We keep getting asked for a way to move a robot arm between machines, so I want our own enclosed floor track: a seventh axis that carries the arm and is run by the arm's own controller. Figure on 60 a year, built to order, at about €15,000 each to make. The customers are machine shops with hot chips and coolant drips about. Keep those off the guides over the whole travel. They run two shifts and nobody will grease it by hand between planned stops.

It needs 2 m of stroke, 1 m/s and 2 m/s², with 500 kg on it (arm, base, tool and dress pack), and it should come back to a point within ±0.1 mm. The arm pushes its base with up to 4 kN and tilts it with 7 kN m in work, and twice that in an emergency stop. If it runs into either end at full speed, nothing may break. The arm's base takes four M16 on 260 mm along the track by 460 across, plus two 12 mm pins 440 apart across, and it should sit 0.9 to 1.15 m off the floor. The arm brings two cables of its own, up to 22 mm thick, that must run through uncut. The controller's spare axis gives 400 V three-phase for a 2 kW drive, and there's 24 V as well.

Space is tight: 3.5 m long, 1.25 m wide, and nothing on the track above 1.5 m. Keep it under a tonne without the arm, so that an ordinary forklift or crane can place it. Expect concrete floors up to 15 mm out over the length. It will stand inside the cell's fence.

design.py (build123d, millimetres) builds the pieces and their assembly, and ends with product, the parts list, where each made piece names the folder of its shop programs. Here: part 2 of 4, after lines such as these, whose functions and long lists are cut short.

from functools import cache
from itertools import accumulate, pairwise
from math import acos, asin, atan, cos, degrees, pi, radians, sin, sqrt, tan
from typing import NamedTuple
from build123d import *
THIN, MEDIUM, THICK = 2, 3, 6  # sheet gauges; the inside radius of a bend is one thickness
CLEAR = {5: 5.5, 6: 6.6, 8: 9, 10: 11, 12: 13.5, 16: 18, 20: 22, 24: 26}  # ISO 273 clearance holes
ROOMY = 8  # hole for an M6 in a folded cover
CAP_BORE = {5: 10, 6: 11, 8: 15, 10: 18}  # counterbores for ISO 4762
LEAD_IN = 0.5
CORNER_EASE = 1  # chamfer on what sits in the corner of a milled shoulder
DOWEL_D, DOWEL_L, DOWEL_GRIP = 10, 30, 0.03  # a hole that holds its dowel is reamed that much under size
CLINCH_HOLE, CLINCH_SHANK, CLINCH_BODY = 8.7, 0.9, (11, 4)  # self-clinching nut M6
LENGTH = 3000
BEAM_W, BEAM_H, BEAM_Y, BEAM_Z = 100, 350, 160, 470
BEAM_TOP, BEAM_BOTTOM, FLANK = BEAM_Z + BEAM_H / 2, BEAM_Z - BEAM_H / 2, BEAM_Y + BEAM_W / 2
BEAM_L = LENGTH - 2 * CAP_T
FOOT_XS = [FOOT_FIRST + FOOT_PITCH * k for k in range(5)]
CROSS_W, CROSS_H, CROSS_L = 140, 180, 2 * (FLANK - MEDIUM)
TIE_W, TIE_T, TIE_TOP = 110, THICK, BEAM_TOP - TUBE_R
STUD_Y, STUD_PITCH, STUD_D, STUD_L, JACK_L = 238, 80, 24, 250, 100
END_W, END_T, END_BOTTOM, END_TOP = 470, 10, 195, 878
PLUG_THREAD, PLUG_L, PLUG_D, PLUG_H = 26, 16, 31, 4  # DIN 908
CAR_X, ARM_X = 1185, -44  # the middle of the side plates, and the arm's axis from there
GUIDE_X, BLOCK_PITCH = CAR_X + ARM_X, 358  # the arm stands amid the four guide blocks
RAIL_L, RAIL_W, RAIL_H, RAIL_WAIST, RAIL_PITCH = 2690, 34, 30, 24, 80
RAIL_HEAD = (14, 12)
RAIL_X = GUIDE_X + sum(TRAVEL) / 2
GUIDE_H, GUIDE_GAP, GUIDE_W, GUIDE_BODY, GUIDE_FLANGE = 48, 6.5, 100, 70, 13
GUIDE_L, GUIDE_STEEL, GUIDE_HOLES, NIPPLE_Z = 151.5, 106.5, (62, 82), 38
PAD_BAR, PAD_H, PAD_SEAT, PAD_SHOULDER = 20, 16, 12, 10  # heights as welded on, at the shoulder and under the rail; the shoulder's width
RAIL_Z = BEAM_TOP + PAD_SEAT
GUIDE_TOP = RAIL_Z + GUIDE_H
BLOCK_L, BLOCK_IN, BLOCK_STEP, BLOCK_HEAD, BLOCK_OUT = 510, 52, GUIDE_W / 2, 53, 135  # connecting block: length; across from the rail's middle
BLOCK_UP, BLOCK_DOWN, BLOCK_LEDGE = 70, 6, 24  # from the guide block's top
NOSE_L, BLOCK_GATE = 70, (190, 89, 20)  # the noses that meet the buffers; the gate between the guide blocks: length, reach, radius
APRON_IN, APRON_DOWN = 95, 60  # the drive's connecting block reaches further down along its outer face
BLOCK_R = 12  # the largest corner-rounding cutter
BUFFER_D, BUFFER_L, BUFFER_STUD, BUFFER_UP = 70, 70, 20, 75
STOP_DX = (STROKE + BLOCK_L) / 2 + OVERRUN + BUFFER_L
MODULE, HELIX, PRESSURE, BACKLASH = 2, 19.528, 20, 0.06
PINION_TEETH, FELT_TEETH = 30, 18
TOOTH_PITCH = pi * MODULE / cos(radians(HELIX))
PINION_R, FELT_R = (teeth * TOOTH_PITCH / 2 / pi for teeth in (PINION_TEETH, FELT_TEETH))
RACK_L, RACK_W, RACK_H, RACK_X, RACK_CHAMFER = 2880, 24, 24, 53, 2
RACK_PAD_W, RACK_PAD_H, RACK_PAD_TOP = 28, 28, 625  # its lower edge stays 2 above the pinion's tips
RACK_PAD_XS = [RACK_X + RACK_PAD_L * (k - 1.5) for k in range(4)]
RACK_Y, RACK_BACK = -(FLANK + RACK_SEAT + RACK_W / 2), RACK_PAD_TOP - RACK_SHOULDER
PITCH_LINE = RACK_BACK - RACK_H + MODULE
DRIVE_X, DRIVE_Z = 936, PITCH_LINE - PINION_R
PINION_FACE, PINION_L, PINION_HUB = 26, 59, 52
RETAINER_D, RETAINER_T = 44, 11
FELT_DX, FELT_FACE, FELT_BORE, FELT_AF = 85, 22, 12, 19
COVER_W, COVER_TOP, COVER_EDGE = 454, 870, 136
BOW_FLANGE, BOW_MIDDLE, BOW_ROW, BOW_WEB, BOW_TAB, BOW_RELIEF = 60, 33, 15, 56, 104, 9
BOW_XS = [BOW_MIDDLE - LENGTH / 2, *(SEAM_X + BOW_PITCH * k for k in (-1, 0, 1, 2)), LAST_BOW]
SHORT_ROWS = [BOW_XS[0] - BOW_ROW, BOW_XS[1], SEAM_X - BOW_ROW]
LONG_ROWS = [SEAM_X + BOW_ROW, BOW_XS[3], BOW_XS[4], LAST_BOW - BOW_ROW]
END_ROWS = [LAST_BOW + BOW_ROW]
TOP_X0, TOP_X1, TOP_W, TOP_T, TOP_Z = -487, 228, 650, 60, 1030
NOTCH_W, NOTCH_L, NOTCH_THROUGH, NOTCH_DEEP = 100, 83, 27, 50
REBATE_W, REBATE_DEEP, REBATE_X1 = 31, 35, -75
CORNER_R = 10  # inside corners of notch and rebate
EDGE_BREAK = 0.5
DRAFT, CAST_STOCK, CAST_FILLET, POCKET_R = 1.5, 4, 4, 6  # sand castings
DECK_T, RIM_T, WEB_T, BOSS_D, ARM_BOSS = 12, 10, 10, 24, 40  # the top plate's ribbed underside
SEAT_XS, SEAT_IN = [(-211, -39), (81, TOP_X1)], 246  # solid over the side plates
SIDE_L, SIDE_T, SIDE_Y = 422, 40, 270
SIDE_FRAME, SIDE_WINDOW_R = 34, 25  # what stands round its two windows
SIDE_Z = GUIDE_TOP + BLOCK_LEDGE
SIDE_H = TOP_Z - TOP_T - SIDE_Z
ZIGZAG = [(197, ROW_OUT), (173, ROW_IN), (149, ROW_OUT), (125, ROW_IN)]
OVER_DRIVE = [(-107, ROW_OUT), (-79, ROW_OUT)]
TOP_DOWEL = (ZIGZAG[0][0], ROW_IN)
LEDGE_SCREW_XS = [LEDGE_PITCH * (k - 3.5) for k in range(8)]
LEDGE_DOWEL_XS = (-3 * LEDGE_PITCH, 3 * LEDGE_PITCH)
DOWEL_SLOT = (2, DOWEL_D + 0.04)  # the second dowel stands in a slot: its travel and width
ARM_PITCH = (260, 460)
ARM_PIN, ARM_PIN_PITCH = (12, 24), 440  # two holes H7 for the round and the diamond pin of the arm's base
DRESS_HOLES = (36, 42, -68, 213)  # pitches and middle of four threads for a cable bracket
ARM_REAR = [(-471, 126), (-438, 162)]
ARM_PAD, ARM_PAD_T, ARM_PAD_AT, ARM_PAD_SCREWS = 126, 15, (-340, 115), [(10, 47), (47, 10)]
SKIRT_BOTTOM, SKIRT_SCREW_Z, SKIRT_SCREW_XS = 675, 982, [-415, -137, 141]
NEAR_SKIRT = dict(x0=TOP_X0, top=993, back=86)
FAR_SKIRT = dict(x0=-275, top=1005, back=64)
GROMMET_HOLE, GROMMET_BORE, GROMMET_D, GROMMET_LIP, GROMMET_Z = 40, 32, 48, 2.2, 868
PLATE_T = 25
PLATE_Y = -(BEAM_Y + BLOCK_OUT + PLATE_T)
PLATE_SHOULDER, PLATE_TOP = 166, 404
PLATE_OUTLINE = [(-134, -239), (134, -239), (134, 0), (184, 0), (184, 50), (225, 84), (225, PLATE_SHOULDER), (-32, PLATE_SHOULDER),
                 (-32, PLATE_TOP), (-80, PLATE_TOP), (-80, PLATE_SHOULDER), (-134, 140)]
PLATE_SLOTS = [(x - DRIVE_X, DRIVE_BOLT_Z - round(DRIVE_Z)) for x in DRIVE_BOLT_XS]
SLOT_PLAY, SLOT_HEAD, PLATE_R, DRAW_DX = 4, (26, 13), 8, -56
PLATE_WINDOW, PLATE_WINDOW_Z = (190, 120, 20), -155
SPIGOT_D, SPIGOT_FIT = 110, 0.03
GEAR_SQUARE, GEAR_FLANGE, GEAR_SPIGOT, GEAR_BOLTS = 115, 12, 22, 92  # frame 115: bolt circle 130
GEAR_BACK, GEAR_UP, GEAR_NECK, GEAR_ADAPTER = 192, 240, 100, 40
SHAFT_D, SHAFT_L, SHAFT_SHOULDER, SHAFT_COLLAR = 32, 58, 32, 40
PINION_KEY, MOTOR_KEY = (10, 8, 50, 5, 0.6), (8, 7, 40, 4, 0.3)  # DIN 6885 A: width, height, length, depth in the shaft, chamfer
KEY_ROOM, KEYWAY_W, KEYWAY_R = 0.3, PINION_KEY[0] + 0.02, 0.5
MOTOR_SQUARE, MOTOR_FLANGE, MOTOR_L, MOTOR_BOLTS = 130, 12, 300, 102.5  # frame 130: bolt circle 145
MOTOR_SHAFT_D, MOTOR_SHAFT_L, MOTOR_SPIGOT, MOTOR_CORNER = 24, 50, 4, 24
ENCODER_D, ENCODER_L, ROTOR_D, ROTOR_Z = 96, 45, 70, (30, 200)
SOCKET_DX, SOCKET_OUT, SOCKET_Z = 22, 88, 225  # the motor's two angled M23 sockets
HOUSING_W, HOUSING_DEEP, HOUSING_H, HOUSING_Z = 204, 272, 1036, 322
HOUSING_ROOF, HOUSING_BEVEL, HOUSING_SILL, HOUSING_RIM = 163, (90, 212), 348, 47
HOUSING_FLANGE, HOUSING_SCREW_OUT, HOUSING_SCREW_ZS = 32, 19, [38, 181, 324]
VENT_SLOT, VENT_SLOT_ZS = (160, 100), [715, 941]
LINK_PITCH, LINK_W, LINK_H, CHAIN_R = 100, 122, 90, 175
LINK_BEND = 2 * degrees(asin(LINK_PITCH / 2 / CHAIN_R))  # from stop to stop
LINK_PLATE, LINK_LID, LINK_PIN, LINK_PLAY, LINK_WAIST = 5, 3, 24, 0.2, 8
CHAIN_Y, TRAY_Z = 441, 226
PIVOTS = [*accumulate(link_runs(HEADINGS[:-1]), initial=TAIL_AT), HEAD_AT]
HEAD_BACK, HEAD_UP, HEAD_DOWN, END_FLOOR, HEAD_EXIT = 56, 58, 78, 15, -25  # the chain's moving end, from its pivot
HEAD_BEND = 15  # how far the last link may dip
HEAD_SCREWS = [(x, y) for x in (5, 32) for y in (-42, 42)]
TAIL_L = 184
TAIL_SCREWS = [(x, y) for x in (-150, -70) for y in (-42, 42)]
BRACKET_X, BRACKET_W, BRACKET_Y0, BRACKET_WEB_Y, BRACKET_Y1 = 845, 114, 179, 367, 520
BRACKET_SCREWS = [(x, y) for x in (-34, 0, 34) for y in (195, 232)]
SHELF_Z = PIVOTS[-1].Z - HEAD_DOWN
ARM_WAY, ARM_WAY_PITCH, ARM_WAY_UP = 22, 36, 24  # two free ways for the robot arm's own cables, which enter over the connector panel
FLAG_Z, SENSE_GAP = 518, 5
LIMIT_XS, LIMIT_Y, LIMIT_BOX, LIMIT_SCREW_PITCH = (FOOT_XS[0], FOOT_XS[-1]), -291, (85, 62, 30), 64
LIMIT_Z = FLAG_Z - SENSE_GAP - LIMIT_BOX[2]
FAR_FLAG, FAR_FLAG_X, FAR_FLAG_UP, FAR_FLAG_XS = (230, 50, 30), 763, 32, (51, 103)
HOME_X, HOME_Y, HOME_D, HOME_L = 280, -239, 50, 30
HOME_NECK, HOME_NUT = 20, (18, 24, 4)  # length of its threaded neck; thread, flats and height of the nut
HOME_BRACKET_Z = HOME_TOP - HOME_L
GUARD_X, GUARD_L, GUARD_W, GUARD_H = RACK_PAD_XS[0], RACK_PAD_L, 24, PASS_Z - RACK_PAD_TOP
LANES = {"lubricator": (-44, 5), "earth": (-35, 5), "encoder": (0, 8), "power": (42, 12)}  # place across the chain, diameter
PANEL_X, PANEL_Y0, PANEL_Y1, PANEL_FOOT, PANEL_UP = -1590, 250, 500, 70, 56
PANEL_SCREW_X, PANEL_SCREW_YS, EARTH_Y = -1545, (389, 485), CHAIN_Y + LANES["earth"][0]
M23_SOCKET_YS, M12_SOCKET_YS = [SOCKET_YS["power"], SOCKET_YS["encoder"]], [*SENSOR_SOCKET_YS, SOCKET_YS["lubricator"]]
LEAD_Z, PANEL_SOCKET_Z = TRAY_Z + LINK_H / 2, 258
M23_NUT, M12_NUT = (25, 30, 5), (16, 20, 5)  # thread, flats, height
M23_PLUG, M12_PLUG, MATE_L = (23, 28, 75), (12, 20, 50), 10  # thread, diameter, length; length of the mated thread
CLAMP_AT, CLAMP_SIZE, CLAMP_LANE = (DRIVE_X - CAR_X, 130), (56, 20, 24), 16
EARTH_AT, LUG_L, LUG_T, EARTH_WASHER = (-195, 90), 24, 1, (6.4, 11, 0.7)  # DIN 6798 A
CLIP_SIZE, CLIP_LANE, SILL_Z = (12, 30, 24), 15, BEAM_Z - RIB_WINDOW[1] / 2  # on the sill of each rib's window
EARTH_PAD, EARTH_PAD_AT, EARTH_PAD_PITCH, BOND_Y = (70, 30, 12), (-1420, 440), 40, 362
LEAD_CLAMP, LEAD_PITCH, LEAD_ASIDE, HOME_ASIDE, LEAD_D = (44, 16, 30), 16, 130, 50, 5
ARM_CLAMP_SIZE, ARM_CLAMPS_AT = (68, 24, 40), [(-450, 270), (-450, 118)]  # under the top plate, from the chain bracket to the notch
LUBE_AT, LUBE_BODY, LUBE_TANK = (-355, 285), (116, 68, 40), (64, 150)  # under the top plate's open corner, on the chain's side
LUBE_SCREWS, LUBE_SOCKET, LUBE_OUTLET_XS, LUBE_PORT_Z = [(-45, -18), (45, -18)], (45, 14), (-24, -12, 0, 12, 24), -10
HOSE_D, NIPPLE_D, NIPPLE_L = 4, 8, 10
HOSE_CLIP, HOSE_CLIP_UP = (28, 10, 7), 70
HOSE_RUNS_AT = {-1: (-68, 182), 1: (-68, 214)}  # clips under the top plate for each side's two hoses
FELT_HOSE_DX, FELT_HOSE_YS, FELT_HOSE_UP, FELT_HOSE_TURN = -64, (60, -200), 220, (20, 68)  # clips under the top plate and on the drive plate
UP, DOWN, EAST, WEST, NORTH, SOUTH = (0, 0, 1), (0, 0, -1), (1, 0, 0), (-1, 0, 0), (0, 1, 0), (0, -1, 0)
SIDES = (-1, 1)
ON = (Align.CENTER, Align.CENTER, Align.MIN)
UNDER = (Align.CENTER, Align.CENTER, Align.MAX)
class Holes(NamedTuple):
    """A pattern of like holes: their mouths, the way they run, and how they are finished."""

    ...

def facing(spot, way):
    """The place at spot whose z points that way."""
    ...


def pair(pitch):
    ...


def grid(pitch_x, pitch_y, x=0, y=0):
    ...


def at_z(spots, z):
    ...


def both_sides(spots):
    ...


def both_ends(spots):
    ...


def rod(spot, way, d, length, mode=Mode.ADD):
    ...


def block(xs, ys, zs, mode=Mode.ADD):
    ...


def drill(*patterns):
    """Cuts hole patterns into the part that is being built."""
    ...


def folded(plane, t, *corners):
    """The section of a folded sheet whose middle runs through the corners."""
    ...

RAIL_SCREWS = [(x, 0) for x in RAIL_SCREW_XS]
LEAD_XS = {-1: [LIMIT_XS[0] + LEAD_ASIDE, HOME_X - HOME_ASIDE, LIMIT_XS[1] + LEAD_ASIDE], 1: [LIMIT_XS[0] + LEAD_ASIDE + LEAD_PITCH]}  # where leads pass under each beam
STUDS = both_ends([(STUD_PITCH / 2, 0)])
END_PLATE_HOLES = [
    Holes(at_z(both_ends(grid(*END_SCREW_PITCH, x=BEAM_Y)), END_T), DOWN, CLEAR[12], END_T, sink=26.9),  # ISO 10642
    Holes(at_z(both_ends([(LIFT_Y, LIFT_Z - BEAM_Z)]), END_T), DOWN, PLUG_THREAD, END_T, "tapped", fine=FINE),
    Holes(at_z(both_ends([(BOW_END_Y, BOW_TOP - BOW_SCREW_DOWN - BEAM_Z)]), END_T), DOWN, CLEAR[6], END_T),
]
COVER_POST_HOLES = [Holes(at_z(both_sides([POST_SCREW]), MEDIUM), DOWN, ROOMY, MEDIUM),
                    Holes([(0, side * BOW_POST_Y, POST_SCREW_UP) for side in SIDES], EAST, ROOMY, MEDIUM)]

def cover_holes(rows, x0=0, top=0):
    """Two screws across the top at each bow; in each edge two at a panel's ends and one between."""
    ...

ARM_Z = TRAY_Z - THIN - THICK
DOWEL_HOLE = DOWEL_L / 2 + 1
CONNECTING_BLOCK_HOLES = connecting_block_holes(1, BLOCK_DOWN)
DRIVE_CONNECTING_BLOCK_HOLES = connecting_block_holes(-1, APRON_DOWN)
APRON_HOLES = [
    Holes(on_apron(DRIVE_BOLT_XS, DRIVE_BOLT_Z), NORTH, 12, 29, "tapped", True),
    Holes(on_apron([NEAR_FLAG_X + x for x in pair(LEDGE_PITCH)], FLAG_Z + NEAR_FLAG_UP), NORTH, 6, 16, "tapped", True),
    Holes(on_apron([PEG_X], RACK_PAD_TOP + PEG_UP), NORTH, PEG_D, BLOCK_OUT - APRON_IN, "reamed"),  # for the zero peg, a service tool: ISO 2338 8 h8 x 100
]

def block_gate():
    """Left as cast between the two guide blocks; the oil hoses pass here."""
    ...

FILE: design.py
def connecting_block(side, down, holes):
    """An iron casting. It spans the two guide blocks of a rail, with its step against their reference faces, and reaches out under the cover's edge to the side plate."""
    with BuildPart() as crank:
        block(pair(BLOCK_L), (-side * BLOCK_IN, side * BLOCK_HEAD), (0, BLOCK_UP))
        fillet(crank.edges().filter_by(Axis.Y).group_by(Axis.Z)[-1], BLOCK_R)
        block(pair(BLOCK_L - 2 * NOSE_L), pair(2 * BLOCK_OUT), (BLOCK_LEDGE, BLOCK_UP), Mode.SUBTRACT)
        block(pair(BLOCK_L), (side * BLOCK_STEP, side * BLOCK_OUT), (-BLOCK_DOWN, BLOCK_LEDGE))
        block(pair(BLOCK_L), (side * APRON_IN, side * BLOCK_OUT), (-down, 0))
        add(block_gate(), mode=Mode.SUBTRACT)
        drill(*holes)
    return crank.part


def make_connecting_block():
    return connecting_block(1, BLOCK_DOWN, CONNECTING_BLOCK_HOLES)


def make_drive_connecting_block():
    return connecting_block(-1, APRON_DOWN, DRIVE_CONNECTING_BLOCK_HOLES + APRON_HOLES)


SIDE_PLATE_HOLES = [
    Holes([(x, SIDE_Y - y, SIDE_H) for x, y in both_ends(ZIGZAG + OVER_DRIVE)], DOWN, 10, 19, "tapped", True),
    Holes([(x, SIDE_Y - y, SIDE_H) for x, y in both_ends([TOP_DOWEL])], DOWN, DOWEL_D - DOWEL_GRIP, DOWEL_HOLE, "reamed", True),
    Holes([(x, 0, 0) for x in LEDGE_SCREW_XS], UP, 10, 19, "tapped", True),
    Holes([(LEDGE_DOWEL_XS[0], 0, 0)], UP, DOWEL_D, DOWEL_HOLE, "reamed", True),
    Holes([(0, SIDE_T / 2, HOSE_CLIP_UP)], SOUTH, 5, 11, "tapped", True),
]


def side_plate_blank(stock):
    """The plate with its two windows, with that much stock on its upper and lower edge."""
    pitch = (SIDE_L - SIDE_FRAME) / 2
    with BuildPart() as blank:
        with BuildSketch(Plane.XZ), Locations((0, SIDE_H / 2)):
            Rectangle(SIDE_L, SIDE_H + 2 * stock)
            with GridLocations(pitch, 0, 2, 1):
                RectangleRounded(pitch - SIDE_FRAME, SIDE_H - 2 * SIDE_FRAME, SIDE_WINDOW_R, mode=Mode.SUBTRACT)
        extrude(amount=SIDE_T / 2, both=True)
    return blank.part


def make_side_plate():
    with BuildPart() as plate:
        add(side_plate_blank(0))
        with BuildSketch(), Locations((LEDGE_DOWEL_XS[1], 0)):
            SlotCenterToCenter(*DOWEL_SLOT)
        extrude(amount=DOWEL_HOLE, mode=Mode.SUBTRACT)
        drill(*SIDE_PLATE_HOLES)
    return plate.part


ARM_PAD_PLACES = [Location((ARM_PAD_AT[0], side * ARM_PAD_AT[1], 0), (0, 0, turn)) for side, turn in ((-1, -90), (1, 0))]
PAD_SCREWS = both_sides([(ARM_PAD_AT[0] + x, ARM_PAD_AT[1] + y) for x, y in ARM_PAD_SCREWS])
DRAW_AT = (DRIVE_X + DRAW_DX - CAR_X, PLATE_Y + PLATE_T / 2)
TOP_SCREW_HOLES = Holes(at_z(both_sides(both_ends(ZIGZAG) + OVER_DRIVE), 0), DOWN, CLEAR[10], TOP_T, head=(CAP_BORE[10], 11))
ARM_PIN_HOLES = Holes([(ARM_X, y, 0) for y in pair(ARM_PIN_PITCH)], DOWN, *ARM_PIN, "reamed", True, sink=ARM_PIN[0] + 2 * LEAD_IN)
BRACKET_HOLES = Holes([(BRACKET_X - CAR_X + x, y, 0) for x, y in BRACKET_SCREWS], DOWN, 6, DECK_T, "tapped")
SKIRT_XS = {side: [x for x in SKIRT_SCREW_XS if x > skirt["x0"]] for side, skirt in zip(SIDES, (NEAR_SKIRT, FAR_SKIRT))}
CROSSING_CLIPS_AT = [(0, 0), *((DRIVE_X + FELT_HOSE_DX - CAR_X, y) for y in FELT_HOSE_YS)]
LUBE_SCREWS_AT = [(LUBE_AT[0] + x, LUBE_AT[1] + y) for x, y in LUBE_SCREWS]
WEB_XS = [ARM_X + k * ARM_PITCH[0] / 2 for k in (-1, 0, 1)]
LAND = BOSS_D / 2
TOP_SOLIDS = [  # what reaches down to the underside, by its limits in x and y
    *(((x - WEB_T / 2, x + WEB_T / 2), pair(TOP_W)) for x in WEB_XS),
    ((TOP_X0, TOP_X1), pair(WEB_T)),
    *((xs, (side * SEAT_IN, side * TOP_W / 2)) for side in SIDES for xs in SEAT_XS),
    *(((x - ARM_BOSS / 2, x + ARM_BOSS / 2), (y - ARM_BOSS / 2, y + ARM_BOSS / 2)) for x in WEB_XS for y in pair(ARM_PITCH[1])),
    *(((TOP_X0, ARM_REAR[1][0] + ARM_BOSS / 2), (side * (ARM_REAR[0][1] - ARM_BOSS / 2), side * (ARM_REAR[1][1] + ARM_BOSS / 2))) for side in SIDES),
    ((TOP_X0, TOP_X0 + NOTCH_L + RIM_T), pair(NOTCH_W + 2 * RIM_T)),
    ((TOP_X0, REBATE_X1), (-TOP_W / 2, REBATE_W + RIM_T - TOP_W / 2)),
    ((TOP_X0, ARM_CLAMPS_AT[0][0] + LAND), (ARM_CLAMPS_AT[0][1] - LAND, TOP_W / 2)),
    ((DRESS_HOLES[2] - DRESS_HOLES[0] / 2 - LAND, ARM_X), (HOSE_RUNS_AT[-1][1] - LAND, SEAT_IN)),
    ((EARTH_AT[0] - LAND, WEB_XS[0]), (EARTH_AT[1] - LAND, EARTH_AT[1] + LAND)),
    (pair(BOSS_D), pair(ARM_BOSS)),
]
TOP_BOSSES = [*both_sides([CLAMP_AT]), *CROSSING_CLIPS_AT[1:], *LUBE_SCREWS_AT]
TOP_PLATE_HOLES = [
    TOP_SCREW_HOLES,
    BRACKET_HOLES,
    Holes(at_z(both_sides(both_ends([TOP_DOWEL])), 0), DOWN, DOWEL_D, TOP_T, "reamed"),
    Holes(at_z(grid(*ARM_PITCH, x=ARM_X), 0), DOWN, 16, 34, "tapped", True),  # the arm's base, up to 460 long, which sits on bare metal ahead of the two pads
    ARM_PIN_HOLES,
    Holes(at_z(both_sides(ARM_REAR), 0), DOWN, 16, 34, "tapped", True),  # a stand for the dress pack, behind the pads
    Holes(at_z(PAD_SCREWS, 0), DOWN, 8, DECK_T, "tapped"),
    Holes(at_z(grid(*DRESS_HOLES), 0), DOWN, 6, 12, "tapped", True),
    Holes(at_z([*HOSE_RUNS_AT.values(), *CROSSING_CLIPS_AT], -TOP_T), UP, 5, 11, "tapped", True),
    Holes([(*DRAW_AT, -REBATE_DEEP)], DOWN, CLEAR[6], TOP_T - REBATE_DEEP),
    Holes(at_z([*both_sides([CLAMP_AT]), EARTH_AT, *ARM_CLAMPS_AT, *LUBE_SCREWS_AT], -TOP_T), UP, 6, 14, "tapped", True),
    *(Holes([(x, side * TOP_W / 2, SKIRT_SCREW_Z - TOP_Z) for x in SKIRT_XS[side]], (0, -side, 0), 6, 16, "tapped", True) for side in SIDES),
]


def cast_boss(d, height):
    """Hangs from z = 0, with its draft and a fillet at its root."""
    root = d / 2 + height * tan(radians(DRAFT))
    with BuildPart() as boss:
        with BuildSketch(Plane.XZ) as section:
            Polygon((0, 1), (0, -height), (d / 2, -height), (root, 0), (root + CAST_FILLET + 1, 0), (root + CAST_FILLET + 1, 1), align=None)
            fillet(section.vertices().sort_by_distance((root, 0, 0))[0], CAST_FILLET)
        revolve(axis=Axis.Z)
    return boss.part


@cache
def top_plate_pockets():
    """The rooms between rim, ribs, seats and bosses, from the deck down through the machining stock."""
    depth = TOP_T - DECK_T + CAST_STOCK
    with BuildPart() as pockets:
        with BuildSketch(Plane.XY.offset(-TOP_T - CAST_STOCK)) as plan:
            with Locations(((TOP_X0 + TOP_X1) / 2, 0)):
                Rectangle(TOP_X1 - TOP_X0 - 2 * RIM_T, TOP_W - 2 * RIM_T)
            for xs, ys in TOP_SOLIDS:
                with Locations((sum(xs) / 2, sum(ys) / 2)):
                    Rectangle(xs[1] - xs[0], abs(ys[1] - ys[0]), mode=Mode.SUBTRACT)
            fillet(plan.vertices(), POCKET_R)
        extrude(amount=depth, taper=DRAFT)
        fillet(pockets.edges().group_by(Axis.Z)[-1], CAST_FILLET)
        with Locations(*at_z(TOP_BOSSES, -DECK_T)):
            add(cast_boss(BOSS_D, depth), mode=Mode.SUBTRACT)
    return pockets.part


def make_top_plate():
    """A ribbed iron casting, machined on both faces and all round."""
    with BuildPart() as plate:
        block((TOP_X0, TOP_X1), pair(TOP_W), (-TOP_T, 0))
        with BuildSketch(), Locations((TOP_X0, 0)):  # the arm's cables rise here
            SlotOverall(2 * NOTCH_L, NOTCH_W)
        extrude(amount=-NOTCH_DEEP, mode=Mode.SUBTRACT)
        with BuildSketch(), Locations((TOP_X0, 0)):
            RectangleRounded(2 * NOTCH_THROUGH, NOTCH_W, CORNER_R)
        extrude(amount=-TOP_T, mode=Mode.SUBTRACT)
        with BuildSketch(), Locations((TOP_X0, -TOP_W / 2)):
            RectangleRounded(2 * (REBATE_X1 - TOP_X0), 2 * REBATE_W, CORNER_R)
        extrude(amount=-REBATE_DEEP, mode=Mode.SUBTRACT)
        levels = plate.edges().group_by(Axis.Z)
        chamfer(levels[0] + levels[-1], EDGE_BREAK)
        add(top_plate_pockets(), mode=Mode.SUBTRACT)
        drill(*TOP_PLATE_HOLES)
    return plate.part


ARM_PAD_HOLES = [Holes(at_z(ARM_PAD_SCREWS, ARM_PAD_T), DOWN, CLEAR[8], ARM_PAD_T, head=(CAP_BORE[8], 9))]


def make_arm_pad():
    """A seat for the arm's valve or junction box, behind its base."""
    with BuildPart() as pad:
        with BuildSketch():
            RectangleRounded(ARM_PAD, ARM_PAD, THIN)
        extrude(amount=ARM_PAD_T)
        drill(*ARM_PAD_HOLES)
    return pad.part


EXIT_X = round(PIVOTS[-1].X) + HEAD_EXIT
GROMMET_XS = {-1: DRIVE_X, 1: EXIT_X}


def skirt(side, x0, top, back):
    """Hangs from the top plate's edge and turns in round the carriage's near end. Its origin is that corner, at its lower edge."""
    mid = MEDIUM / 2
    with BuildPart() as sheet:
        section = folded(Plane.XY, MEDIUM, (x0 - TOP_X1, side * mid), (MEDIUM + mid, side * mid), (MEDIUM + mid, side * (MEDIUM - back)))
        extrude(section, amount=top - SKIRT_BOTTOM, dir=UP)
        drill(Holes([(x - TOP_X1, 0, SKIRT_SCREW_Z - SKIRT_BOTTOM) for x in SKIRT_XS[side]], (0, side, 0), 7, MEDIUM),
              Holes([(GROMMET_XS[side] - CAR_X - TOP_X1, 0, GROMMET_Z - SKIRT_BOTTOM)], (0, side, 0), GROMMET_HOLE, MEDIUM))
    return sheet.part


def make_near_skirt():
    return skirt(-1, **NEAR_SKIRT)


def make_far_skirt():
    return skirt(1, **FAR_SKIRT)


def make_chain_bracket():
    """Its origin lies on the top plate's face, in the middle of its web."""
    shelf, head_x, head_y = SHELF_Z - TOP_Z, round(PIVOTS[-1].X) - BRACKET_X, CHAIN_Y - BRACKET_WEB_Y
    y0, y1 = BRACKET_Y0 - BRACKET_WEB_Y, BRACKET_Y1 - BRACKET_WEB_Y
    with BuildPart() as bracket:
        section = folded(Plane.YZ, THICK, (y0, THICK / 2), (0, THICK / 2), (0, shelf - THICK / 2), (y1, shelf - THICK / 2))
        extrude(section, amount=BRACKET_W / 2, both=True)
        block((0, head_x + LINK_H / 2), (head_y - LINK_W / 2, y1), (shelf - THICK, shelf))
        with BuildSketch(Plane.XY.offset(shelf)), Locations((head_x + HEAD_EXIT, head_y)):  # the cables' way
            SlotOverall(106, 30, rotation=90)
        extrude(amount=-THICK, mode=Mode.SUBTRACT)
        drill(Holes([(x, y - BRACKET_WEB_Y, 0) for x, y in BRACKET_SCREWS], UP, 7, THICK),
              Holes([(head_x + x, head_y + y, shelf) for x, y in HEAD_SCREWS], DOWN, 7, THICK))
    return bracket.part


# ================================================================ drive
HOUSING_SCREWS = [(end * (HOUSING_W / 2 + HOUSING_SCREW_OUT), HOUSING_Z + z - DRIVE_Z) for end in SIDES for z in HOUSING_SCREW_ZS]
PLATE_FLAG_SCREWS = [(FAR_FLAG_X + x - DRIVE_X, FLAG_Z + FAR_FLAG_UP - DRIVE_Z) for x in FAR_FLAG_XS]
PLATE_CLIPS_AT = [(FELT_HOSE_DX, FELT_HOSE_UP), FELT_HOSE_TURN]
DRIVE_PLATE_HOLES = [
    Holes(at_z(grid(GEAR_BOLTS, GEAR_BOLTS), PLATE_T), DOWN, CLEAR[8], PLATE_T),
    Holes(at_z(HOUSING_SCREWS + PLATE_FLAG_SCREWS, PLATE_T), DOWN, 6, PLATE_T, "tapped"),
    Holes([(FELT_DX, PINION_R - FELT_R, PLATE_T)], DOWN, 10, PLATE_T, "tapped"),
    Holes(at_z(PLATE_CLIPS_AT, 0), UP, 5, 11, "tapped", True),
    Holes([(DRAW_DX, PLATE_TOP, PLATE_T / 2)], SOUTH, 6, 16, "tapped", True),  # the draw screw that sets the mesh
]


def drive_plate_blank(bore):
    with BuildPart() as plate:
        with BuildSketch() as outline:
            Polygon(*PLATE_OUTLINE, align=None)
            fillet(outline.vertices(), PLATE_R)
            Circle(bore / 2, mode=Mode.SUBTRACT)
            with Locations((0, PLATE_WINDOW_Z)):
                RectangleRounded(*PLATE_WINDOW, mode=Mode.SUBTRACT)
        extrude(amount=PLATE_T)
    return plate.part


def make_drive_plate():
    """Bolted to the connecting block just over the gearbox; its neck rises to the draw screw."""
    with BuildPart() as plate:
        add(drive_plate_blank(SPIGOT_D))
        chamfer(plate.edges().filter_by(GeomType.CIRCLE).filter_by(lambda edge: abs(edge.radius - SPIGOT_D / 2) < 0.01).sort_by(Axis.Z)[-1], LEAD_IN)
        for width, depth in (SLOT_HEAD, (CLEAR[12], PLATE_T)):
            with BuildSketch(Plane.XY.offset(PLATE_T)), Locations(*PLATE_SLOTS):
                SlotCenterToCenter(SLOT_PLAY, width, rotation=90)
            extrude(amount=-depth, mode=Mode.SUBTRACT)
        drill(*DRIVE_PLATE_HOLES)
    return plate.part


def twist(radius, face):
    return degrees(face * tan(radians(HELIX)) / radius)


def helical_gear(teeth, face):
    """Right-handed involute teeth from z = 0 up; in the middle of the face a tooth points along x."""
    radius = teeth * TOOTH_PITCH / 2 / pi
    pressure = atan(tan(radians(PRESSURE)) / cos(radians(HELIX)))
    base, root, tip = radius * cos(pressure), radius - 1.25 * MODULE, radius + MODULE

    def flank(r, side, tooth):
        roll = acos(min(base / r, 1))
        half = (TOOTH_PITCH / 2 - BACKLASH) / 2 / radius + tan(pressure) - pressure - tan(roll) + roll
        turn = 2 * pi * tooth / teeth + side * half - radians(twist(radius, face / 2))
        return r * cos(turn), r * sin(turn)

    rises = [base + (tip - base) * (k / 5) ** 1.5 for k in range(6)]
    with BuildSketch() as section:
        with BuildLine():
            for tooth in range(teeth):
                for side in SIDES:
                    Line(flank(root, side, tooth), flank(base, side, tooth))
                    Spline(*(flank(r, side, tooth) for r in rises))
                RadiusArc(flank(tip, -1, tooth), flank(tip, 1, tooth), -tip)
                RadiusArc(flank(root, 1, tooth), flank(root, -1, tooth + 1), -root)
        make_face()
    return Solid.extrude_linear_with_rotation(section.face(), (0, 0, 0), (0, 0, face), twist(radius, face))


KEYWAY_TOP = SHAFT_D / 2 + PINION_KEY[1] - PINION_KEY[3] + KEY_ROOM


def make_pinion():
    with BuildPart() as pinion:
        add(helical_gear(PINION_TEETH, PINION_FACE))
        Cylinder(PINION_HUB / 2, PINION_L, align=ON)
        drill(Holes([(0, 0, PINION_L)], DOWN, SHAFT_D, PINION_L, sink=SHAFT_D + 4 * LEAD_IN))
        with BuildSketch():  # DIN 6885
            RectangleRounded(KEYWAY_TOP, KEYWAY_W, KEYWAY_R, align=(Align.MIN, Align.CENTER))
        extrude(amount=PINION_L, mode=Mode.SUBTRACT)
    return pinion.part


PINION_RETAINER_HOLES = [Holes([(0, 0, RETAINER_T)], DOWN, 13, RETAINER_T, sink=26.9)]  # ISO 10642


def make_pinion_retainer():
    with BuildPart() as retainer:
        Cylinder(RETAINER_D / 2, RETAINER_T, align=ON)
        chamfer(retainer.edges().sort_by(Axis.Z)[-1], 2 * LEAD_IN)
        drill(*PINION_RETAINER_HOLES)
    return retainer.part


def make_housing_shell():
    mid = THIN / 2
    front = mid - HOUSING_DEEP
    with BuildPart() as shell:
        section = folded(Plane.YZ, THIN, (HOUSING_ROOF - HOUSING_DEEP, HOUSING_H - mid), (front, HOUSING_H - mid),
                         (front, HOUSING_BEVEL[1]), (front + HOUSING_BEVEL[0], mid), (-mid, mid))
        extrude(section, amount=HOUSING_W / 2 - THIN, both=True)
        with BuildSketch(Plane.XZ.offset(HOUSING_DEEP)), Locations(*((0, z) for z in VENT_SLOT_ZS)):
            SlotOverall(*VENT_SLOT)
        extrude(amount=-THIN, mode=Mode.SUBTRACT)
    return shell.part


def housing_side(end, window):
    """A wall with its flange to the drive plate; x is 0 on its outer face."""
    mid, roof = THIN / 2, HOUSING_ROOF - HOUSING_DEEP
    with BuildPart() as wall:
        with BuildSketch(Plane.YZ):
            Polygon((roof, 0), (roof, HOUSING_H), (-HOUSING_DEEP, HOUSING_H), (-HOUSING_DEEP, HOUSING_BEVEL[1]), (HOUSING_BEVEL[0] - HOUSING_DEEP, 0), align=None)
            if window:
                with Locations((0, HOUSING_SILL)):
                    RectangleRounded(2 * (HOUSING_DEEP - HOUSING_RIM), HOUSING_H - HOUSING_RIM - HOUSING_SILL, MEDIUM, align=(Align.CENTER, Align.MIN), mode=Mode.SUBTRACT)
        extrude(amount=THIN, dir=(-end, 0, 0))
        extrude(folded(Plane.XY, THIN, (-end * mid, roof), (-end * mid, -mid), (end * HOUSING_FLANGE, -mid)), amount=HOUSING_SILL, dir=UP)
        drill(Holes([(end * HOUSING_SCREW_OUT, 0, z) for z in HOUSING_SCREW_ZS], SOUTH, ROOMY, THIN))
    return wall.part


def make_housing_closed_side():
    return housing_side(-1, False)


def make_housing_open_side():
    return housing_side(1, True)


# ================================================================ bought units
def rail_section(play):
    w, n, h = RAIL_W / 2 + play, RAIL_WAIST / 2 + play, RAIL_H
    with BuildSketch(Plane.YZ) as section:
        Polygon((0, -play), (w - CORNER_EASE, -play), (w, CORNER_EASE), (w, h * 0.45), (n, h * 0.58), (n, h * 0.68), (w, h * 0.8),
                (w, h * 0.95 + play), (w - h * 0.05, h + play), (0, h + play), align=None)
        mirror(about=Plane.YZ)
    return section.sketch


def make_profile_rail():
    with BuildPart() as rail:
        extrude(rail_section(0), amount=RAIL_L / 2, both=True)
        drill(Holes(at_z(RAIL_SCREWS, RAIL_H), DOWN, CLEAR[8], RAIL_H, head=RAIL_HEAD))
    return rail.part


def make_guide_block():
    with BuildPart() as guide:
        block(pair(GUIDE_STEEL), pair(GUIDE_BODY), (GUIDE_GAP, GUIDE_H))
        block(pair(GUIDE_STEEL), pair(GUIDE_W), (GUIDE_H - GUIDE_FLANGE, GUIDE_H))
        chamfer(guide.edges().filter_by(Axis.X).group_by(Axis.Z)[-1], CORNER_EASE)
        block(pair(GUIDE_L), pair(GUIDE_BODY - 2), (GUIDE_GAP, GUIDE_H - 2))  # end caps and wipers
        rod((GUIDE_L / 2, 0, NIPPLE_Z), EAST, NIPPLE_D, NIPPLE_L)
        extrude(rail_section(0.03), amount=GUIDE_L, both=True, mode=Mode.SUBTRACT)
        drill(Holes(at_z(grid(*GUIDE_HOLES), GUIDE_H), DOWN, 10, GUIDE_FLANGE))
    return guide.part


def make_buffer():
    with BuildPart() as buffer:
        Cylinder(BUFFER_D / 2, BUFFER_L, align=ON)
        fillet(buffer.edges().sort_by(Axis.Z)[-1], BUFFER_D / 6)
        rod((0, 0, 0), DOWN, 12, BUFFER_STUD)
    return buffer.part


GEARBOX_THREADS = [Holes([(x, 0, z) for x, z in grid(GEAR_BOLTS, GEAR_BOLTS)], SOUTH, 8, GEAR_FLANGE),
                   Holes(at_z(grid(MOTOR_BOLTS, MOTOR_BOLTS, y=-GEAR_BACK), GEAR_UP), DOWN, 8, 22)]
SHAFT_THREAD = Holes([(0, SHAFT_SHOULDER + SHAFT_L, 0)], SOUTH, 12, 28)  # DIN 332 DR
CARRIER_D, CARRIER_Y, HUB_D, HUB_Z, RUN = 84, (-110, -20), 56, (GEAR_UP - 100, GEAR_UP - 20), 0.03


def make_gearbox_housing():
    """Its origin is the middle of the output flange; the output points along y, the input up."""
    with BuildPart() as housing:
        with BuildSketch(Plane.XZ):
            RectangleRounded(GEAR_SQUARE, GEAR_SQUARE, 8)
        extrude(amount=GEAR_FLANGE)
        rod((0, 0, 0), NORTH, SPIGOT_D - SPIGOT_FIT, GEAR_SPIGOT)
        rod((0, 0, 0), SOUTH, SPIGOT_D, GEAR_BACK)
        rod((0, CARRIER_Y[0], 0), NORTH, GEAR_SQUARE, 50)  # the ring gear
        with BuildSketch(Plane.XZ.offset(GEAR_BACK)):  # the bevel stage
            RectangleRounded(GEAR_SQUARE, GEAR_SQUARE, 6)
        extrude(amount=GEAR_SQUARE / 2, both=True)
        rod((0, -GEAR_BACK, 0), UP, GEAR_NECK, GEAR_UP)
        with BuildSketch(Plane.XY.offset(GEAR_UP)), Locations((0, -GEAR_BACK)):
            RectangleRounded(MOTOR_SQUARE, MOTOR_SQUARE, 8)
        extrude(amount=-GEAR_ADAPTER)
        rod((0, -GEAR_BACK, GEAR_UP), DOWN, SPIGOT_D, MOTOR_SPIGOT + 1, Mode.SUBTRACT)
        rod((0, GEAR_SPIGOT, 0), SOUTH, SHAFT_COLLAR + 2 * RUN, GEAR_SPIGOT + GEAR_BACK + 30, Mode.SUBTRACT)
        rod((0, CARRIER_Y[0] - RUN, 0), NORTH, CARRIER_D + 2 * RUN, CARRIER_Y[1] - CARRIER_Y[0] + 2 * RUN, Mode.SUBTRACT)
        rod((0, -GEAR_BACK, 0), UP, SHAFT_COLLAR - 2 + 2 * RUN, GEAR_UP, Mode.SUBTRACT)
        rod((0, -GEAR_BACK, HUB_Z[0] - RUN), UP, HUB_D + 2 * RUN, HUB_Z[1] - HUB_Z[0] + 2 * RUN, Mode.SUBTRACT)
        drill(*GEARBOX_THREADS)
    return housing.part


def make_key(width, height, length, depth, edge=0):
    with BuildPart() as key:
        with BuildSketch():
            SlotOverall(length, width)
        extrude(amount=height)
        if edge:
            chamfer(key.edges().filter_by(Plane.XY), edge)
    return key.part


PINION_KEY_SEAT = Plane((SHAFT_D / 2 - PINION_KEY[3], SHAFT_SHOULDER + SHAFT_L / 2, 0), NORTH, EAST).location
MOTOR_KEY_SEAT = Plane((MOTOR_SHAFT_D / 2 - MOTOR_KEY[3], 0, 3 + MOTOR_KEY[2] / 2 - MOTOR_SHAFT_L), UP, EAST).location


def make_gearbox_output():
    with BuildPart() as shaft:
        rod((0, SHAFT_SHOULDER, 0), NORTH, SHAFT_D, SHAFT_L)
        chamfer(shaft.edges().sort_by(Axis.Y)[-1], 2 * LEAD_IN)
        rod((0, SHAFT_SHOULDER, 0), SOUTH, SHAFT_COLLAR, SHAFT_SHOULDER + GEAR_BACK + 25)
        rod((0, CARRIER_Y[0], 0), NORTH, CARRIER_D, CARRIER_Y[1] - CARRIER_Y[0])
        add(PINION_KEY_SEAT * make_key(*PINION_KEY[:4]), mode=Mode.SUBTRACT)
        drill(SHAFT_THREAD)
    return shaft.part


def make_gearbox_input():
    """Its origin is the middle of the motor's flange."""
    with BuildPart() as hub:
        top = MOTOR_SPIGOT + 2
        rod((0, 0, -top), DOWN, SHAFT_COLLAR - 2, GEAR_UP - top - SHAFT_COLLAR / 2 - 1)
        rod((0, 0, HUB_Z[0] - GEAR_UP), UP, HUB_D, HUB_Z[1] - HUB_Z[0])
        rod((0, 0, 0), DOWN, MOTOR_SHAFT_D, MOTOR_SHAFT_L + 2, Mode.SUBTRACT)
        block((0, MOTOR_SHAFT_D / 2 + MOTOR_KEY[1] - MOTOR_KEY[3] + KEY_ROOM), pair(MOTOR_KEY[0]), (-MOTOR_SHAFT_L, 0), Mode.SUBTRACT)
    return hub.part

def make_motor_case():
    with BuildPart() as case:
        with BuildSketch():
            RectangleRounded(MOTOR_SQUARE, MOTOR_SQUARE, 8)
        extrude(amount=MOTOR_FLANGE)
        with BuildSketch():  # stator and brake, cut back at the corners for the screws
            Rectangle(MOTOR_SQUARE, MOTOR_SQUARE)
            with GridLocations(MOTOR_SQUARE, MOTOR_SQUARE, 2, 2):
                RectangleRounded(2 * MOTOR_CORNER, 2 * MOTOR_CORNER, 10, mode=Mode.SUBTRACT)
        extrude(amount=MOTOR_L)
        rod((0, 0, MOTOR_L), UP, ENCODER_D, ENCODER_L)
        fillet(case.edges().sort_by(Axis.Z)[-1], 6)
        rod((0, 0, 0), DOWN, SPIGOT_D - SPIGOT_FIT, MOTOR_SPIGOT)
        for x in pair(2 * SOCKET_DX):
            half = M23_PLUG[1] / 2
            block((x - half, x + half), (MOTOR_SQUARE / 2, SOCKET_OUT + half), (SOCKET_Z, SOCKET_Z + 2 * half))
            rod((x, SOCKET_OUT, SOCKET_Z), DOWN, M23_PLUG[0], MATE_L)
        rod((0, 0, -MOTOR_SPIGOT), UP, MOTOR_SHAFT_D + 2 * RUN, MOTOR_L + 2 * MOTOR_SPIGOT, Mode.SUBTRACT)
        rod((0, 0, ROTOR_Z[0] - RUN), UP, ROTOR_D + 1, ROTOR_Z[1] - ROTOR_Z[0] + 2 * RUN, Mode.SUBTRACT)
        drill(Holes(at_z(grid(MOTOR_BOLTS, MOTOR_BOLTS), 0), UP, CLEAR[8], MOTOR_FLANGE))
    return case.part


def make_motor_rotor():
    with BuildPart() as rotor:
        rod((0, 0, -MOTOR_SHAFT_L), UP, MOTOR_SHAFT_D, MOTOR_SHAFT_L + MOTOR_L)
        chamfer(rotor.edges().sort_by(Axis.Z)[0], 2 * LEAD_IN)
        rod((0, 0, ROTOR_Z[0]), UP, ROTOR_D, ROTOR_Z[1] - ROTOR_Z[0])
        add(MOTOR_KEY_SEAT * make_key(*MOTOR_KEY[:4]), mode=Mode.SUBTRACT)
    return rotor.part


def make_felt_pinion():
    with BuildPart() as felt:
        add(helical_gear(FELT_TEETH, FELT_FACE))
        rod((0, 0, 0), UP, FELT_BORE + 0.1, FELT_FACE, Mode.SUBTRACT)
    return felt.part


FELT_STANDOFF = RACK_Y - FELT_FACE / 2 - PLATE_Y - PLATE_T - 0.2
FELT_THREAD = 13


def make_felt_axle():
    with BuildPart() as axle:
        with BuildSketch():
            RegularPolygon(FELT_AF / 2, 6, major_radius=False)
        extrude(amount=FELT_STANDOFF)
        rod((0, 0, 0), DOWN, 10, FELT_THREAD)
        rod((0, 0, FELT_STANDOFF), UP, FELT_BORE, FELT_FACE + 0.4)
        rod((0, 0, FELT_STANDOFF + FELT_FACE + 0.4), UP, FELT_AF, MEDIUM)
        rod((0, -FELT_AF / 2, FELT_STANDOFF / 2), SOUTH, NIPPLE_D, NIPPLE_L)
    return axle.part


LINK_OUTER = LINK_W / 2 - LINK_PLATE
LINK_INNER = LINK_OUTER - LINK_PLAY - LINK_PLATE


@cache
def link_nose():
    """The half of a link that carries the pins, about their axis, with the lip that closes the back of the bend."""
    r, reach = LINK_H / 2, (LINK_PITCH + LINK_WAIST) / 2
    with BuildPart() as nose:
        with BuildSketch(Plane.XZ.offset(LINK_INNER)):
            Circle(r)
            Rectangle(reach, LINK_H, align=(Align.MAX, Align.CENTER))
        extrude(amount=LINK_PLATE)
        with BuildSketch(Plane.XZ.offset(LINK_INNER)):
            Circle(LINK_PIN / 2)
            with Locations((-LINK_PITCH / 2, 0)):
                Rectangle(LINK_WAIST, LINK_H)
        extrude(amount=LINK_W / 2 - LINK_INNER)
        mirror(about=Plane.XZ)
        lip = LINK_LID + LINK_PLAY - r
        block((-reach, 0), pair(2 * LINK_INNER), (-r, LINK_LID - r))
        block((-LINK_WAIST, 0), pair(2 * LINK_INNER), (-r, lip + LINK_LID))
        with BuildSketch(Plane.YZ), Locations((0, lip + LINK_LID / 2)):
            Rectangle(2 * LINK_INNER, LINK_LID)
        revolve(axis=Axis((0, 0, 0), SOUTH), revolution_arc=LINK_BEND)
    return nose.part


def make_chain_link():
    r = LINK_H / 2
    setback = r * tan(radians(LINK_BEND / 2))
    with BuildPart() as link:
        with BuildSketch(Plane.XZ.offset(LINK_OUTER)):
            Circle(r)
            Rectangle(LINK_PITCH / 2, LINK_H, align=(Align.MIN, Align.CENTER))
            Circle((LINK_PIN + LINK_PLAY) / 2, mode=Mode.SUBTRACT)
        extrude(amount=LINK_PLATE)
        mirror(about=Plane.XZ)
        add(Pos(LINK_PITCH, 0, 0) * link_nose())
        block((0, LINK_PITCH / 2), pair(2 * (LINK_INNER - LINK_PLAY)), (-r, LINK_LID - r))  # outer lids butt when straight
        block((setback, LINK_PITCH - setback), pair(2 * (LINK_INNER - LINK_PLAY)), (r - LINK_LID, r))  # inner lids butt at the least radius
        block((LINK_PITCH / 2, LINK_PITCH - setback), pair(2 * LINK_INNER), (r - LINK_LID, r))
    return link.part


TAIL_THREADS = Holes(at_z(TAIL_SCREWS, -LINK_H / 2), UP, 6, END_FLOOR)
HEAD_THREADS = Holes(at_z(HEAD_SCREWS, -HEAD_DOWN), UP, 6, END_FLOOR)


def make_chain_fixed_end():
    r = LINK_H / 2
    with BuildPart() as end:
        block((-TAIL_L, -LINK_PITCH / 2), pair(LINK_W), (-r, r))
        block((END_FLOOR - TAIL_L, 0), pair(2 * LINK_INNER), (END_FLOOR - r, r - LINK_LID), Mode.SUBTRACT)
        add(link_nose())
        drill(TAIL_THREADS, *(Holes([(-TAIL_L, y, 0)], EAST, d, END_FLOOR) for y, d in LANES.values()))  # the split strain relief is drawn closed
        drill(Holes([(-TAIL_L, y, ARM_WAY_UP) for y in pair(ARM_WAY_PITCH)], EAST, ARM_WAY, END_FLOOR))
    return end.part


def make_chain_moving_end():
    r, floor = LINK_H / 2, END_FLOOR - HEAD_DOWN
    setback = r * tan(radians(HEAD_BEND / 2))
    with BuildPart() as end:
        block((-HEAD_BACK, r), pair(LINK_W), (-HEAD_DOWN, HEAD_UP))
        block((-r - 1, r), pair(2 * LINK_OUTER), (floor, r + LINK_PLATE), Mode.SUBTRACT)
        with BuildSketch(Plane.XZ):  # the cheeks let the last link dip
            Polygon((r, -setback), (r, floor), (r + (floor + setback) * tan(radians(HEAD_BEND)), floor), align=None)
        extrude(amount=LINK_W / 2, both=True, mode=Mode.SUBTRACT)
        rod((0, -LINK_W / 2, 0), NORTH, LINK_PIN + LINK_PLAY, LINK_W, Mode.SUBTRACT)
        drill(HEAD_THREADS, *(Holes([(HEAD_EXIT, y, -HEAD_DOWN)], UP, d, END_FLOOR) for y, d in LANES.values()))  # the split strain relief is drawn closed
        drill(Holes([(-HEAD_BACK, y, 0) for y in pair(ARM_WAY_PITCH)], EAST, ARM_WAY, HEAD_BACK))  # the arm's cables leave straight, over the bracket's shelf
    return end.part


LIMIT_NECK = 45


def make_limit_switch():
    with BuildPart() as switch:
        with BuildSketch():
            RectangleRounded(*LIMIT_BOX[:2], MEDIUM)
        extrude(amount=LIMIT_BOX[2])
        rod((0, 0, 0), DOWN, M12_PLUG[1], LIMIT_NECK)
        rod((0, 0, -LIMIT_NECK), DOWN, M12_PLUG[0], MATE_L)
        drill(Holes([(x, 0, LIMIT_BOX[2]) for x in pair(LIMIT_SCREW_PITCH)], DOWN, CLEAR[5], LIMIT_BOX[2], head=(CAP_BORE[5], 6)))
    return switch.part


def make_home_sensor():
    with BuildPart() as sensor:
        rod((0, 0, 0), DOWN, HOME_D, HOME_L)
        fillet(sensor.edges().sort_by(Axis.Z)[-1], MEDIUM)
        rod((0, 0, -HOME_L), DOWN, HOME_NUT[0], HOME_NECK)
        rod((0, 0, -HOME_L - HOME_NECK), DOWN, M12_PLUG[0], MATE_L)
    return sensor.part


def make_lubricator():
    """Hangs by its pump; the cartridge unscrews downward."""
    with BuildPart() as pump:
        Box(*LUBE_BODY, align=UNDER)
        rod((0, 0, -LUBE_BODY[2]), DOWN, *LUBE_TANK)
        rod((*LUBE_SOCKET, -LUBE_BODY[2]), DOWN, M12_PLUG[0], MATE_L)
        for x in LUBE_OUTLET_XS:
            rod((x, -LUBE_BODY[1] / 2, LUBE_PORT_Z), SOUTH, NIPPLE_D, NIPPLE_L)
        drill(Holes(at_z(LUBE_SCREWS, 0), DOWN, CLEAR[6], LUBE_BODY[2]))
    return pump.part


def make_plug(thread, d, length):
    """A keyed cable plug; its coupling nut is at z = 0."""
    with BuildPart() as plug:
        rod((0, 0, 0), UP, d, 0.3 * length)
        rod((0, 0, 0), UP, 0.9 * d, 0.8 * length)
        with BuildSketch():
            RegularPolygon(0.4 * d, 6)
        extrude(amount=length)
        rod((0, 0, 0), UP, thread, MATE_L + 1, Mode.SUBTRACT)
    return plug.part


def make_socket(mate, thread, d, length):
    """A keyed, sealed cable coupler that goes through the panel from behind: its back shell shuts the contacts in, and its gland grips sheath and screen."""
    neck = M23_NUT[2] + 1
    with BuildPart() as socket:
        extrude(hexagon(d, -THICK), amount=-0.1 * length)
        rod((0, 0, -THICK), DOWN, 0.9 * d, 0.8 * length)
        extrude(hexagon(0.7 * d, -THICK), amount=-length)
        rod((0, 0, -THICK), UP, thread, THICK + neck)
        rod((0, 0, neck), UP, mate, MATE_L)
        with BuildSketch(Plane.XY.offset(neck)):
            Circle(mate / 2 - 1.5)
            with Locations((mate / 2 - 1.5, 0)):
                Rectangle(2, 1.5, mode=Mode.SUBTRACT)
        extrude(amount=MATE_L, mode=Mode.SUBTRACT)
    return socket.part


def make_cable_clamp(size, pitch, *bores):
    with BuildPart() as clamp:
        Box(*size, align=UNDER)
        rod((0, 0, 0), DOWN, CLEAR[6], size[2], Mode.SUBTRACT)
        for x, bore in zip(pair(pitch), bores):
            rod((x, -size[1] / 2, -size[2] / 2), NORTH, bore, size[1], Mode.SUBTRACT)
    return clamp.part


def make_lead_clamp():
    with BuildPart() as clamp:
        Box(*LEAD_CLAMP, align=UNDER)
        drill(Holes([(LEAD_PITCH / 2, 0, 0)], DOWN, CLEAR[5], LEAD_CLAMP[2]),
              Holes([(k * LEAD_PITCH, -LEAD_CLAMP[1] / 2, LEAD_Z - BEAM_BOTTOM) for k in (-1, 0, 1)], NORTH, LEAD_D, LEAD_CLAMP[1]))
    return clamp.part


def make_hose_clip():
    with BuildPart() as clip:
        Box(*HOSE_CLIP, align=ON)
        drill(Holes([(0, 0, 0)], UP, CLEAR[5], HOSE_CLIP[2]), Holes([(x, -HOSE_CLIP[1] / 2, HOSE_D) for x in pair(LEAD_PITCH)], NORTH, HOSE_D, HOSE_CLIP[1]))
    return clip.part


def make_edge_clip():
    with BuildPart() as clip:
        Box(*CLIP_SIZE)
        Box(THICK, *CLIP_SIZE[1:], align=UNDER, mode=Mode.SUBTRACT)
        drill(Holes([(-CLIP_SIZE[0] / 2, y, CLIP_SIZE[2] / 4) for y in pair(CLIP_LANE)], EAST, LEAD_D, CLIP_SIZE[0]))
    return clip.part


def make_grommet():
    with BuildPart() as grommet:
        rod((0, 0, MEDIUM), UP, GROMMET_D, GROMMET_LIP)
        rod((0, 0, 0), DOWN, GROMMET_D, GROMMET_LIP)
        rod((0, 0, 0), UP, GROMMET_HOLE, MEDIUM)
        Hole(GROMMET_BORE / 2)
    return grommet.part


def make_earth_lug():
    with BuildPart() as lug:
        with BuildSketch():
            Circle(6)
            Rectangle(LUG_L, 5, align=(Align.MIN, Align.CENTER))
            Circle(3.2, mode=Mode.SUBTRACT)
        extrude(amount=LUG_T)
        rod((LUG_L / 2, 0, 4), EAST, 7, LUG_L / 2)
    return lug.part


def make_ring(bore, d, height):
    with BuildPart() as ring:
        Cylinder(d / 2, height, align=ON)
        Hole(bore / 2)
    return ring.part


def make_blanking_plug():
    with BuildPart() as plug:
        rod((0, 0, 0), UP, PLUG_D, PLUG_H)
        chamfer(plug.edges().sort_by(Axis.Z)[-1], LEAD_IN)
        rod((0, 0, 0), DOWN, PLUG_THREAD, PLUG_L)
        with BuildSketch(Plane.XY.offset(PLUG_H)):
            RegularPolygon(6, 6, major_radius=False)
        extrude(amount=-9, mode=Mode.SUBTRACT)
    return plug.part


# ================================================================ standard fasteners
CAP_HEAD = {5: (8.5, 4), 6: (10, 5), 8: (13, 6), 10: (16, 8), 12: (18, 10)}  # ISO 4762: head, key
BUTTON_HEAD = {5: (9.5, 2.75, 3), 6: (10.5, 3.3, 4)}  # ISO 7380: head, its height, key


def hexagon(flats, z):
    with BuildSketch(Plane.XY.offset(z)) as section:
        RegularPolygon(flats / 2, 6, major_radius=False)
    return section.sketch


@cache
def make_cap_screw(d, length):
    head, key = CAP_HEAD[d]
    with BuildPart() as screw:
        Cylinder(head / 2, d, align=ON)
        Cylinder(d / 2, length, align=UNDER)
        extrude(hexagon(key, d), amount=-0.55 * d, mode=Mode.SUBTRACT)
    return screw.part


@cache
def make_button_screw(d, length):
    head, height, key = BUTTON_HEAD[d]
    with BuildPart() as screw:
        with BuildSketch(Plane.XZ):
            with BuildLine():
                Polyline((0.6 * key, height), (0, height), (0, -length), (d / 2, -length), (d / 2, 0), (head / 2, 0), (head / 2, 0.5))
                RadiusArc((0.6 * key, height), (head / 2, 0.5), head / 2)
            make_face()
        revolve(axis=Axis.Z)
        extrude(hexagon(key, height), amount=-0.6 * height, mode=Mode.SUBTRACT)
    return screw.part


@cache
def make_sunk_screw(d, length):
    with BuildPart() as screw:
        Cone(d / 2, 1.12 * d, 0.62 * d, align=UNDER)
        Cylinder(d / 2, length, align=UNDER)
        extrude(hexagon(2 * d / 3, 0), amount=-0.4 * d, mode=Mode.SUBTRACT)
    return screw.part


def make_nut(d, flats, height):
    with BuildPart() as nut:
        extrude(hexagon(flats, 0), amount=height)
        Hole(d / 2)
    return nut.part


@cache
def make_clinch_nut():
    with BuildPart() as nut:
        rod((0, 0, 0), UP, *CLINCH_BODY)
        rod((0, 0, 0), DOWN, CLINCH_HOLE, CLINCH_SHANK)
        Hole(3)
    return nut.part


def make_pin(d, length, align=ON, key=0):
    """Dowels, studs and, with a key size, set screws."""
    with BuildPart() as pin:
        Cylinder(d / 2, length, align=align)
        chamfer(pin.edges().filter_by(GeomType.CIRCLE), LEAD_IN)
        if key:
            extrude(hexagon(key, 0), amount=-0.39 * length, mode=Mode.SUBTRACT)
    return pin.part


# ================================================================ where the copies go
def screws(spots, way, on=Location()):
    """Screws whose heads bear at the spots and look that way."""
    return [on * facing(spot, way) for spot in spots]


def screws_in(holes, *parts):
    """Screws in a hole pattern of each of the parts, seated in the counterbores."""
    along = Vector(holes.along)
    return [part * facing(Vector(spot) + along * (holes.head[1] if holes.head else 0), -along) for part in parts for spot in holes.spots]


def meshed(x, radius):
    """The turn of a gear under the rack at x that puts a tooth into a gap."""
    return 90 + degrees(((x - RACK_X) % TOOTH_PITCH) / radius)


TURN = {-1: (0, 0, 180), 1: (0, 0, 0)}
FEET = [Location((x, side * STUD_Y, 0), TURN[side]) for x in FOOT_XS for side in SIDES]
FOOT_STUDS = [foot * Pos(x, y) for foot in FEET for x, y in STUDS]
RAILS = [Pos(RAIL_X, side * BEAM_Y, RAIL_Z) for side in SIDES]
STOPS = [rail * Location((end * STOP_DX, 0, PAD_H - PAD_SEAT), TURN[end]) for end in SIDES for rail in RAILS]
RACK_PADS = [Pos(x, -FLANK, RACK_PAD_TOP) for x in RACK_PAD_XS]
RACK = Location((RACK_X, RACK_Y, RACK_BACK), (180, 0, 0))
ENDS = [Plane((end * LENGTH / 2, 0, BEAM_Z), (0, end, 0), (end, 0, 0)).location for end in SIDES]
POSTS = [Pos(x - BOW_MIDDLE - MEDIUM, 0, TIE_TOP) for x in BOW_XS[1:]]
BLOCKS = [Pos(GUIDE_X, side * BEAM_Y, GUIDE_TOP) for side in SIDES]
IN_BLOCKS = [screws_in(near, BLOCKS[0]) + screws_in(far, BLOCKS[1]) for near, far in zip(DRIVE_CONNECTING_BLOCK_HOLES, CONNECTING_BLOCK_HOLES)]
SIDE_PLATES = [Location((CAR_X, side * SIDE_Y, SIDE_Z), TURN[-side]) for side in SIDES]
TOP = Pos(CAR_X, 0, TOP_Z)
CEILING = TOP_Z - TOP_T
PLATE = Location((DRIVE_X, PLATE_Y + PLATE_T, DRIVE_Z), (90, 0, 0))
GEARBOX = Pos(DRIVE_X, PLATE_Y, DRIVE_Z)
OUTPUT = GEARBOX * Rot(0, -meshed(DRIVE_X, PINION_R), 0)
RETAINER = GEARBOX * facing((0, SHAFT_SHOULDER + PINION_L, 0), NORTH)
MOTOR = GEARBOX * Pos(0, -GEAR_BACK, GEAR_UP)
FELT_AT = Vector(DRIVE_X + FELT_DX, RACK_Y + FELT_FACE / 2, PITCH_LINE - FELT_R)
HOUSING = Pos(DRIVE_X, PLATE_Y, HOUSING_Z)
LUBRICATOR = TOP * Pos(*LUBE_AT, -TOP_T)
WALL_CLIPS = [plate * Location(SIDE_PLATE_HOLES[4].spots[0], (-90, 0, 0)) for plate in SIDE_PLATES]
CEILING_CLIPS = [TOP * Plane((*spot, -TOP_T), across, DOWN).location for spots, across in ((HOSE_RUNS_AT.values(), NORTH), (CROSSING_CLIPS_AT, EAST)) for spot in spots]
PLATE_CLIPS = [PLATE * Plane((*spot, 0), across, DOWN).location for spot, across in zip(PLATE_CLIPS_AT, (EAST, NORTH))]
HOSE_CLIPS = WALL_CLIPS + CEILING_CLIPS + PLATE_CLIPS
LEAD_CLAMPS = [Pos(x, side * BEAM_Y, BEAM_BOTTOM) for side in SIDES for x in LEAD_XS[side]]
M23_SOCKETS, M12_SOCKETS = (screws([(PANEL_X, y, PANEL_SOCKET_Z) for y in ys], WEST) for ys in (M23_SOCKET_YS, M12_SOCKET_YS))
COVER_SCREWS = [place for rows in (SHORT_ROWS, LONG_ROWS, END_ROWS) for holes in cover_holes(rows, top=COVER_TOP) for place in screws_in(holes, Location())]
BOW_SCREWS, END_BOW_SCREWS = screws_in(COVER_POST_HOLES[1], *POSTS), screws_in(END_PLATE_HOLES[2], ENDS[0])
BOW_NUTS = sorted((screw * Location((0, 0, -grip - MEDIUM), (180, 0, 0)) for some, grip in ((COVER_SCREWS, THIN), (BOW_SCREWS, MEDIUM), (END_BOW_SCREWS, END_T)) for screw in some),
                  key=lambda nut: round(nut.position.X))
NUTS_OF_BOW = [slice(*ends) for ends in pairwise([0, *(sum(nut.position.X < x + BOW_FLANGE for nut in BOW_NUTS) for x in BOW_XS)])]
LIMITS = [Pos(x, LIMIT_Y, LIMIT_Z) for x in LIMIT_XS]
ZERO, GUARD = Pos(HOME_X, HOME_Y, RACK_PAD_TOP), Pos(GUARD_X, -FLANK - RACK_PAD_W, RACK_PAD_TOP)
LUGS = [Pos(PANEL_SCREW_X, EARTH_Y, TRAY_Z), Pos(PANEL_SCREW_X, BOND_Y, ARM_Z + THICK),  # two on the panel, two on the beam, one on the carriage
        *(Plane((EARTH_PAD_AT[0] + x, FLANK + EARTH_PAD[2], EARTH_PAD_AT[1]), DOWN, NORTH).location for x in pair(EARTH_PAD_PITCH)),
        TOP * Plane((*EARTH_AT, -TOP_T), NORTH, DOWN).location]
SENSOR_PLUGS = [(LIMIT_XS[0], LIMIT_Y, LIMIT_Z - LIMIT_NECK), (HOME_X, HOME_Y, HOME_BRACKET_Z - HOME_NECK), (LIMIT_XS[1], LIMIT_Y, LIMIT_Z - LIMIT_NECK)]
NUT_24, WASHER_24, WASHER_12 = (24, 36, 21.5), (25, 44, 4), (13, 24, 2.5)  # ISO 4032, ISO 7089

FRAME_PLACES = {
    "Drive beam": [Pos(0, -BEAM_Y, BEAM_Z)],
    "Tray beam": [Pos(0, BEAM_Y, BEAM_Z)],
    "Beam cap": [Plane((end * BEAM_L / 2, side * BEAM_Y, BEAM_Z), NORTH, (end, 0, 0)).location for side in SIDES for end in SIDES],
    "Cross tube": [Pos(x, 0, BEAM_BOTTOM - CROSS_H / 2) for x in FOOT_XS],
    "Cross tube cap": [Location((x, side * CROSS_L / 2, BEAM_BOTTOM - CROSS_H / 2), (-side * 90, 0, 0)) for x in FOOT_XS for side in SIDES],
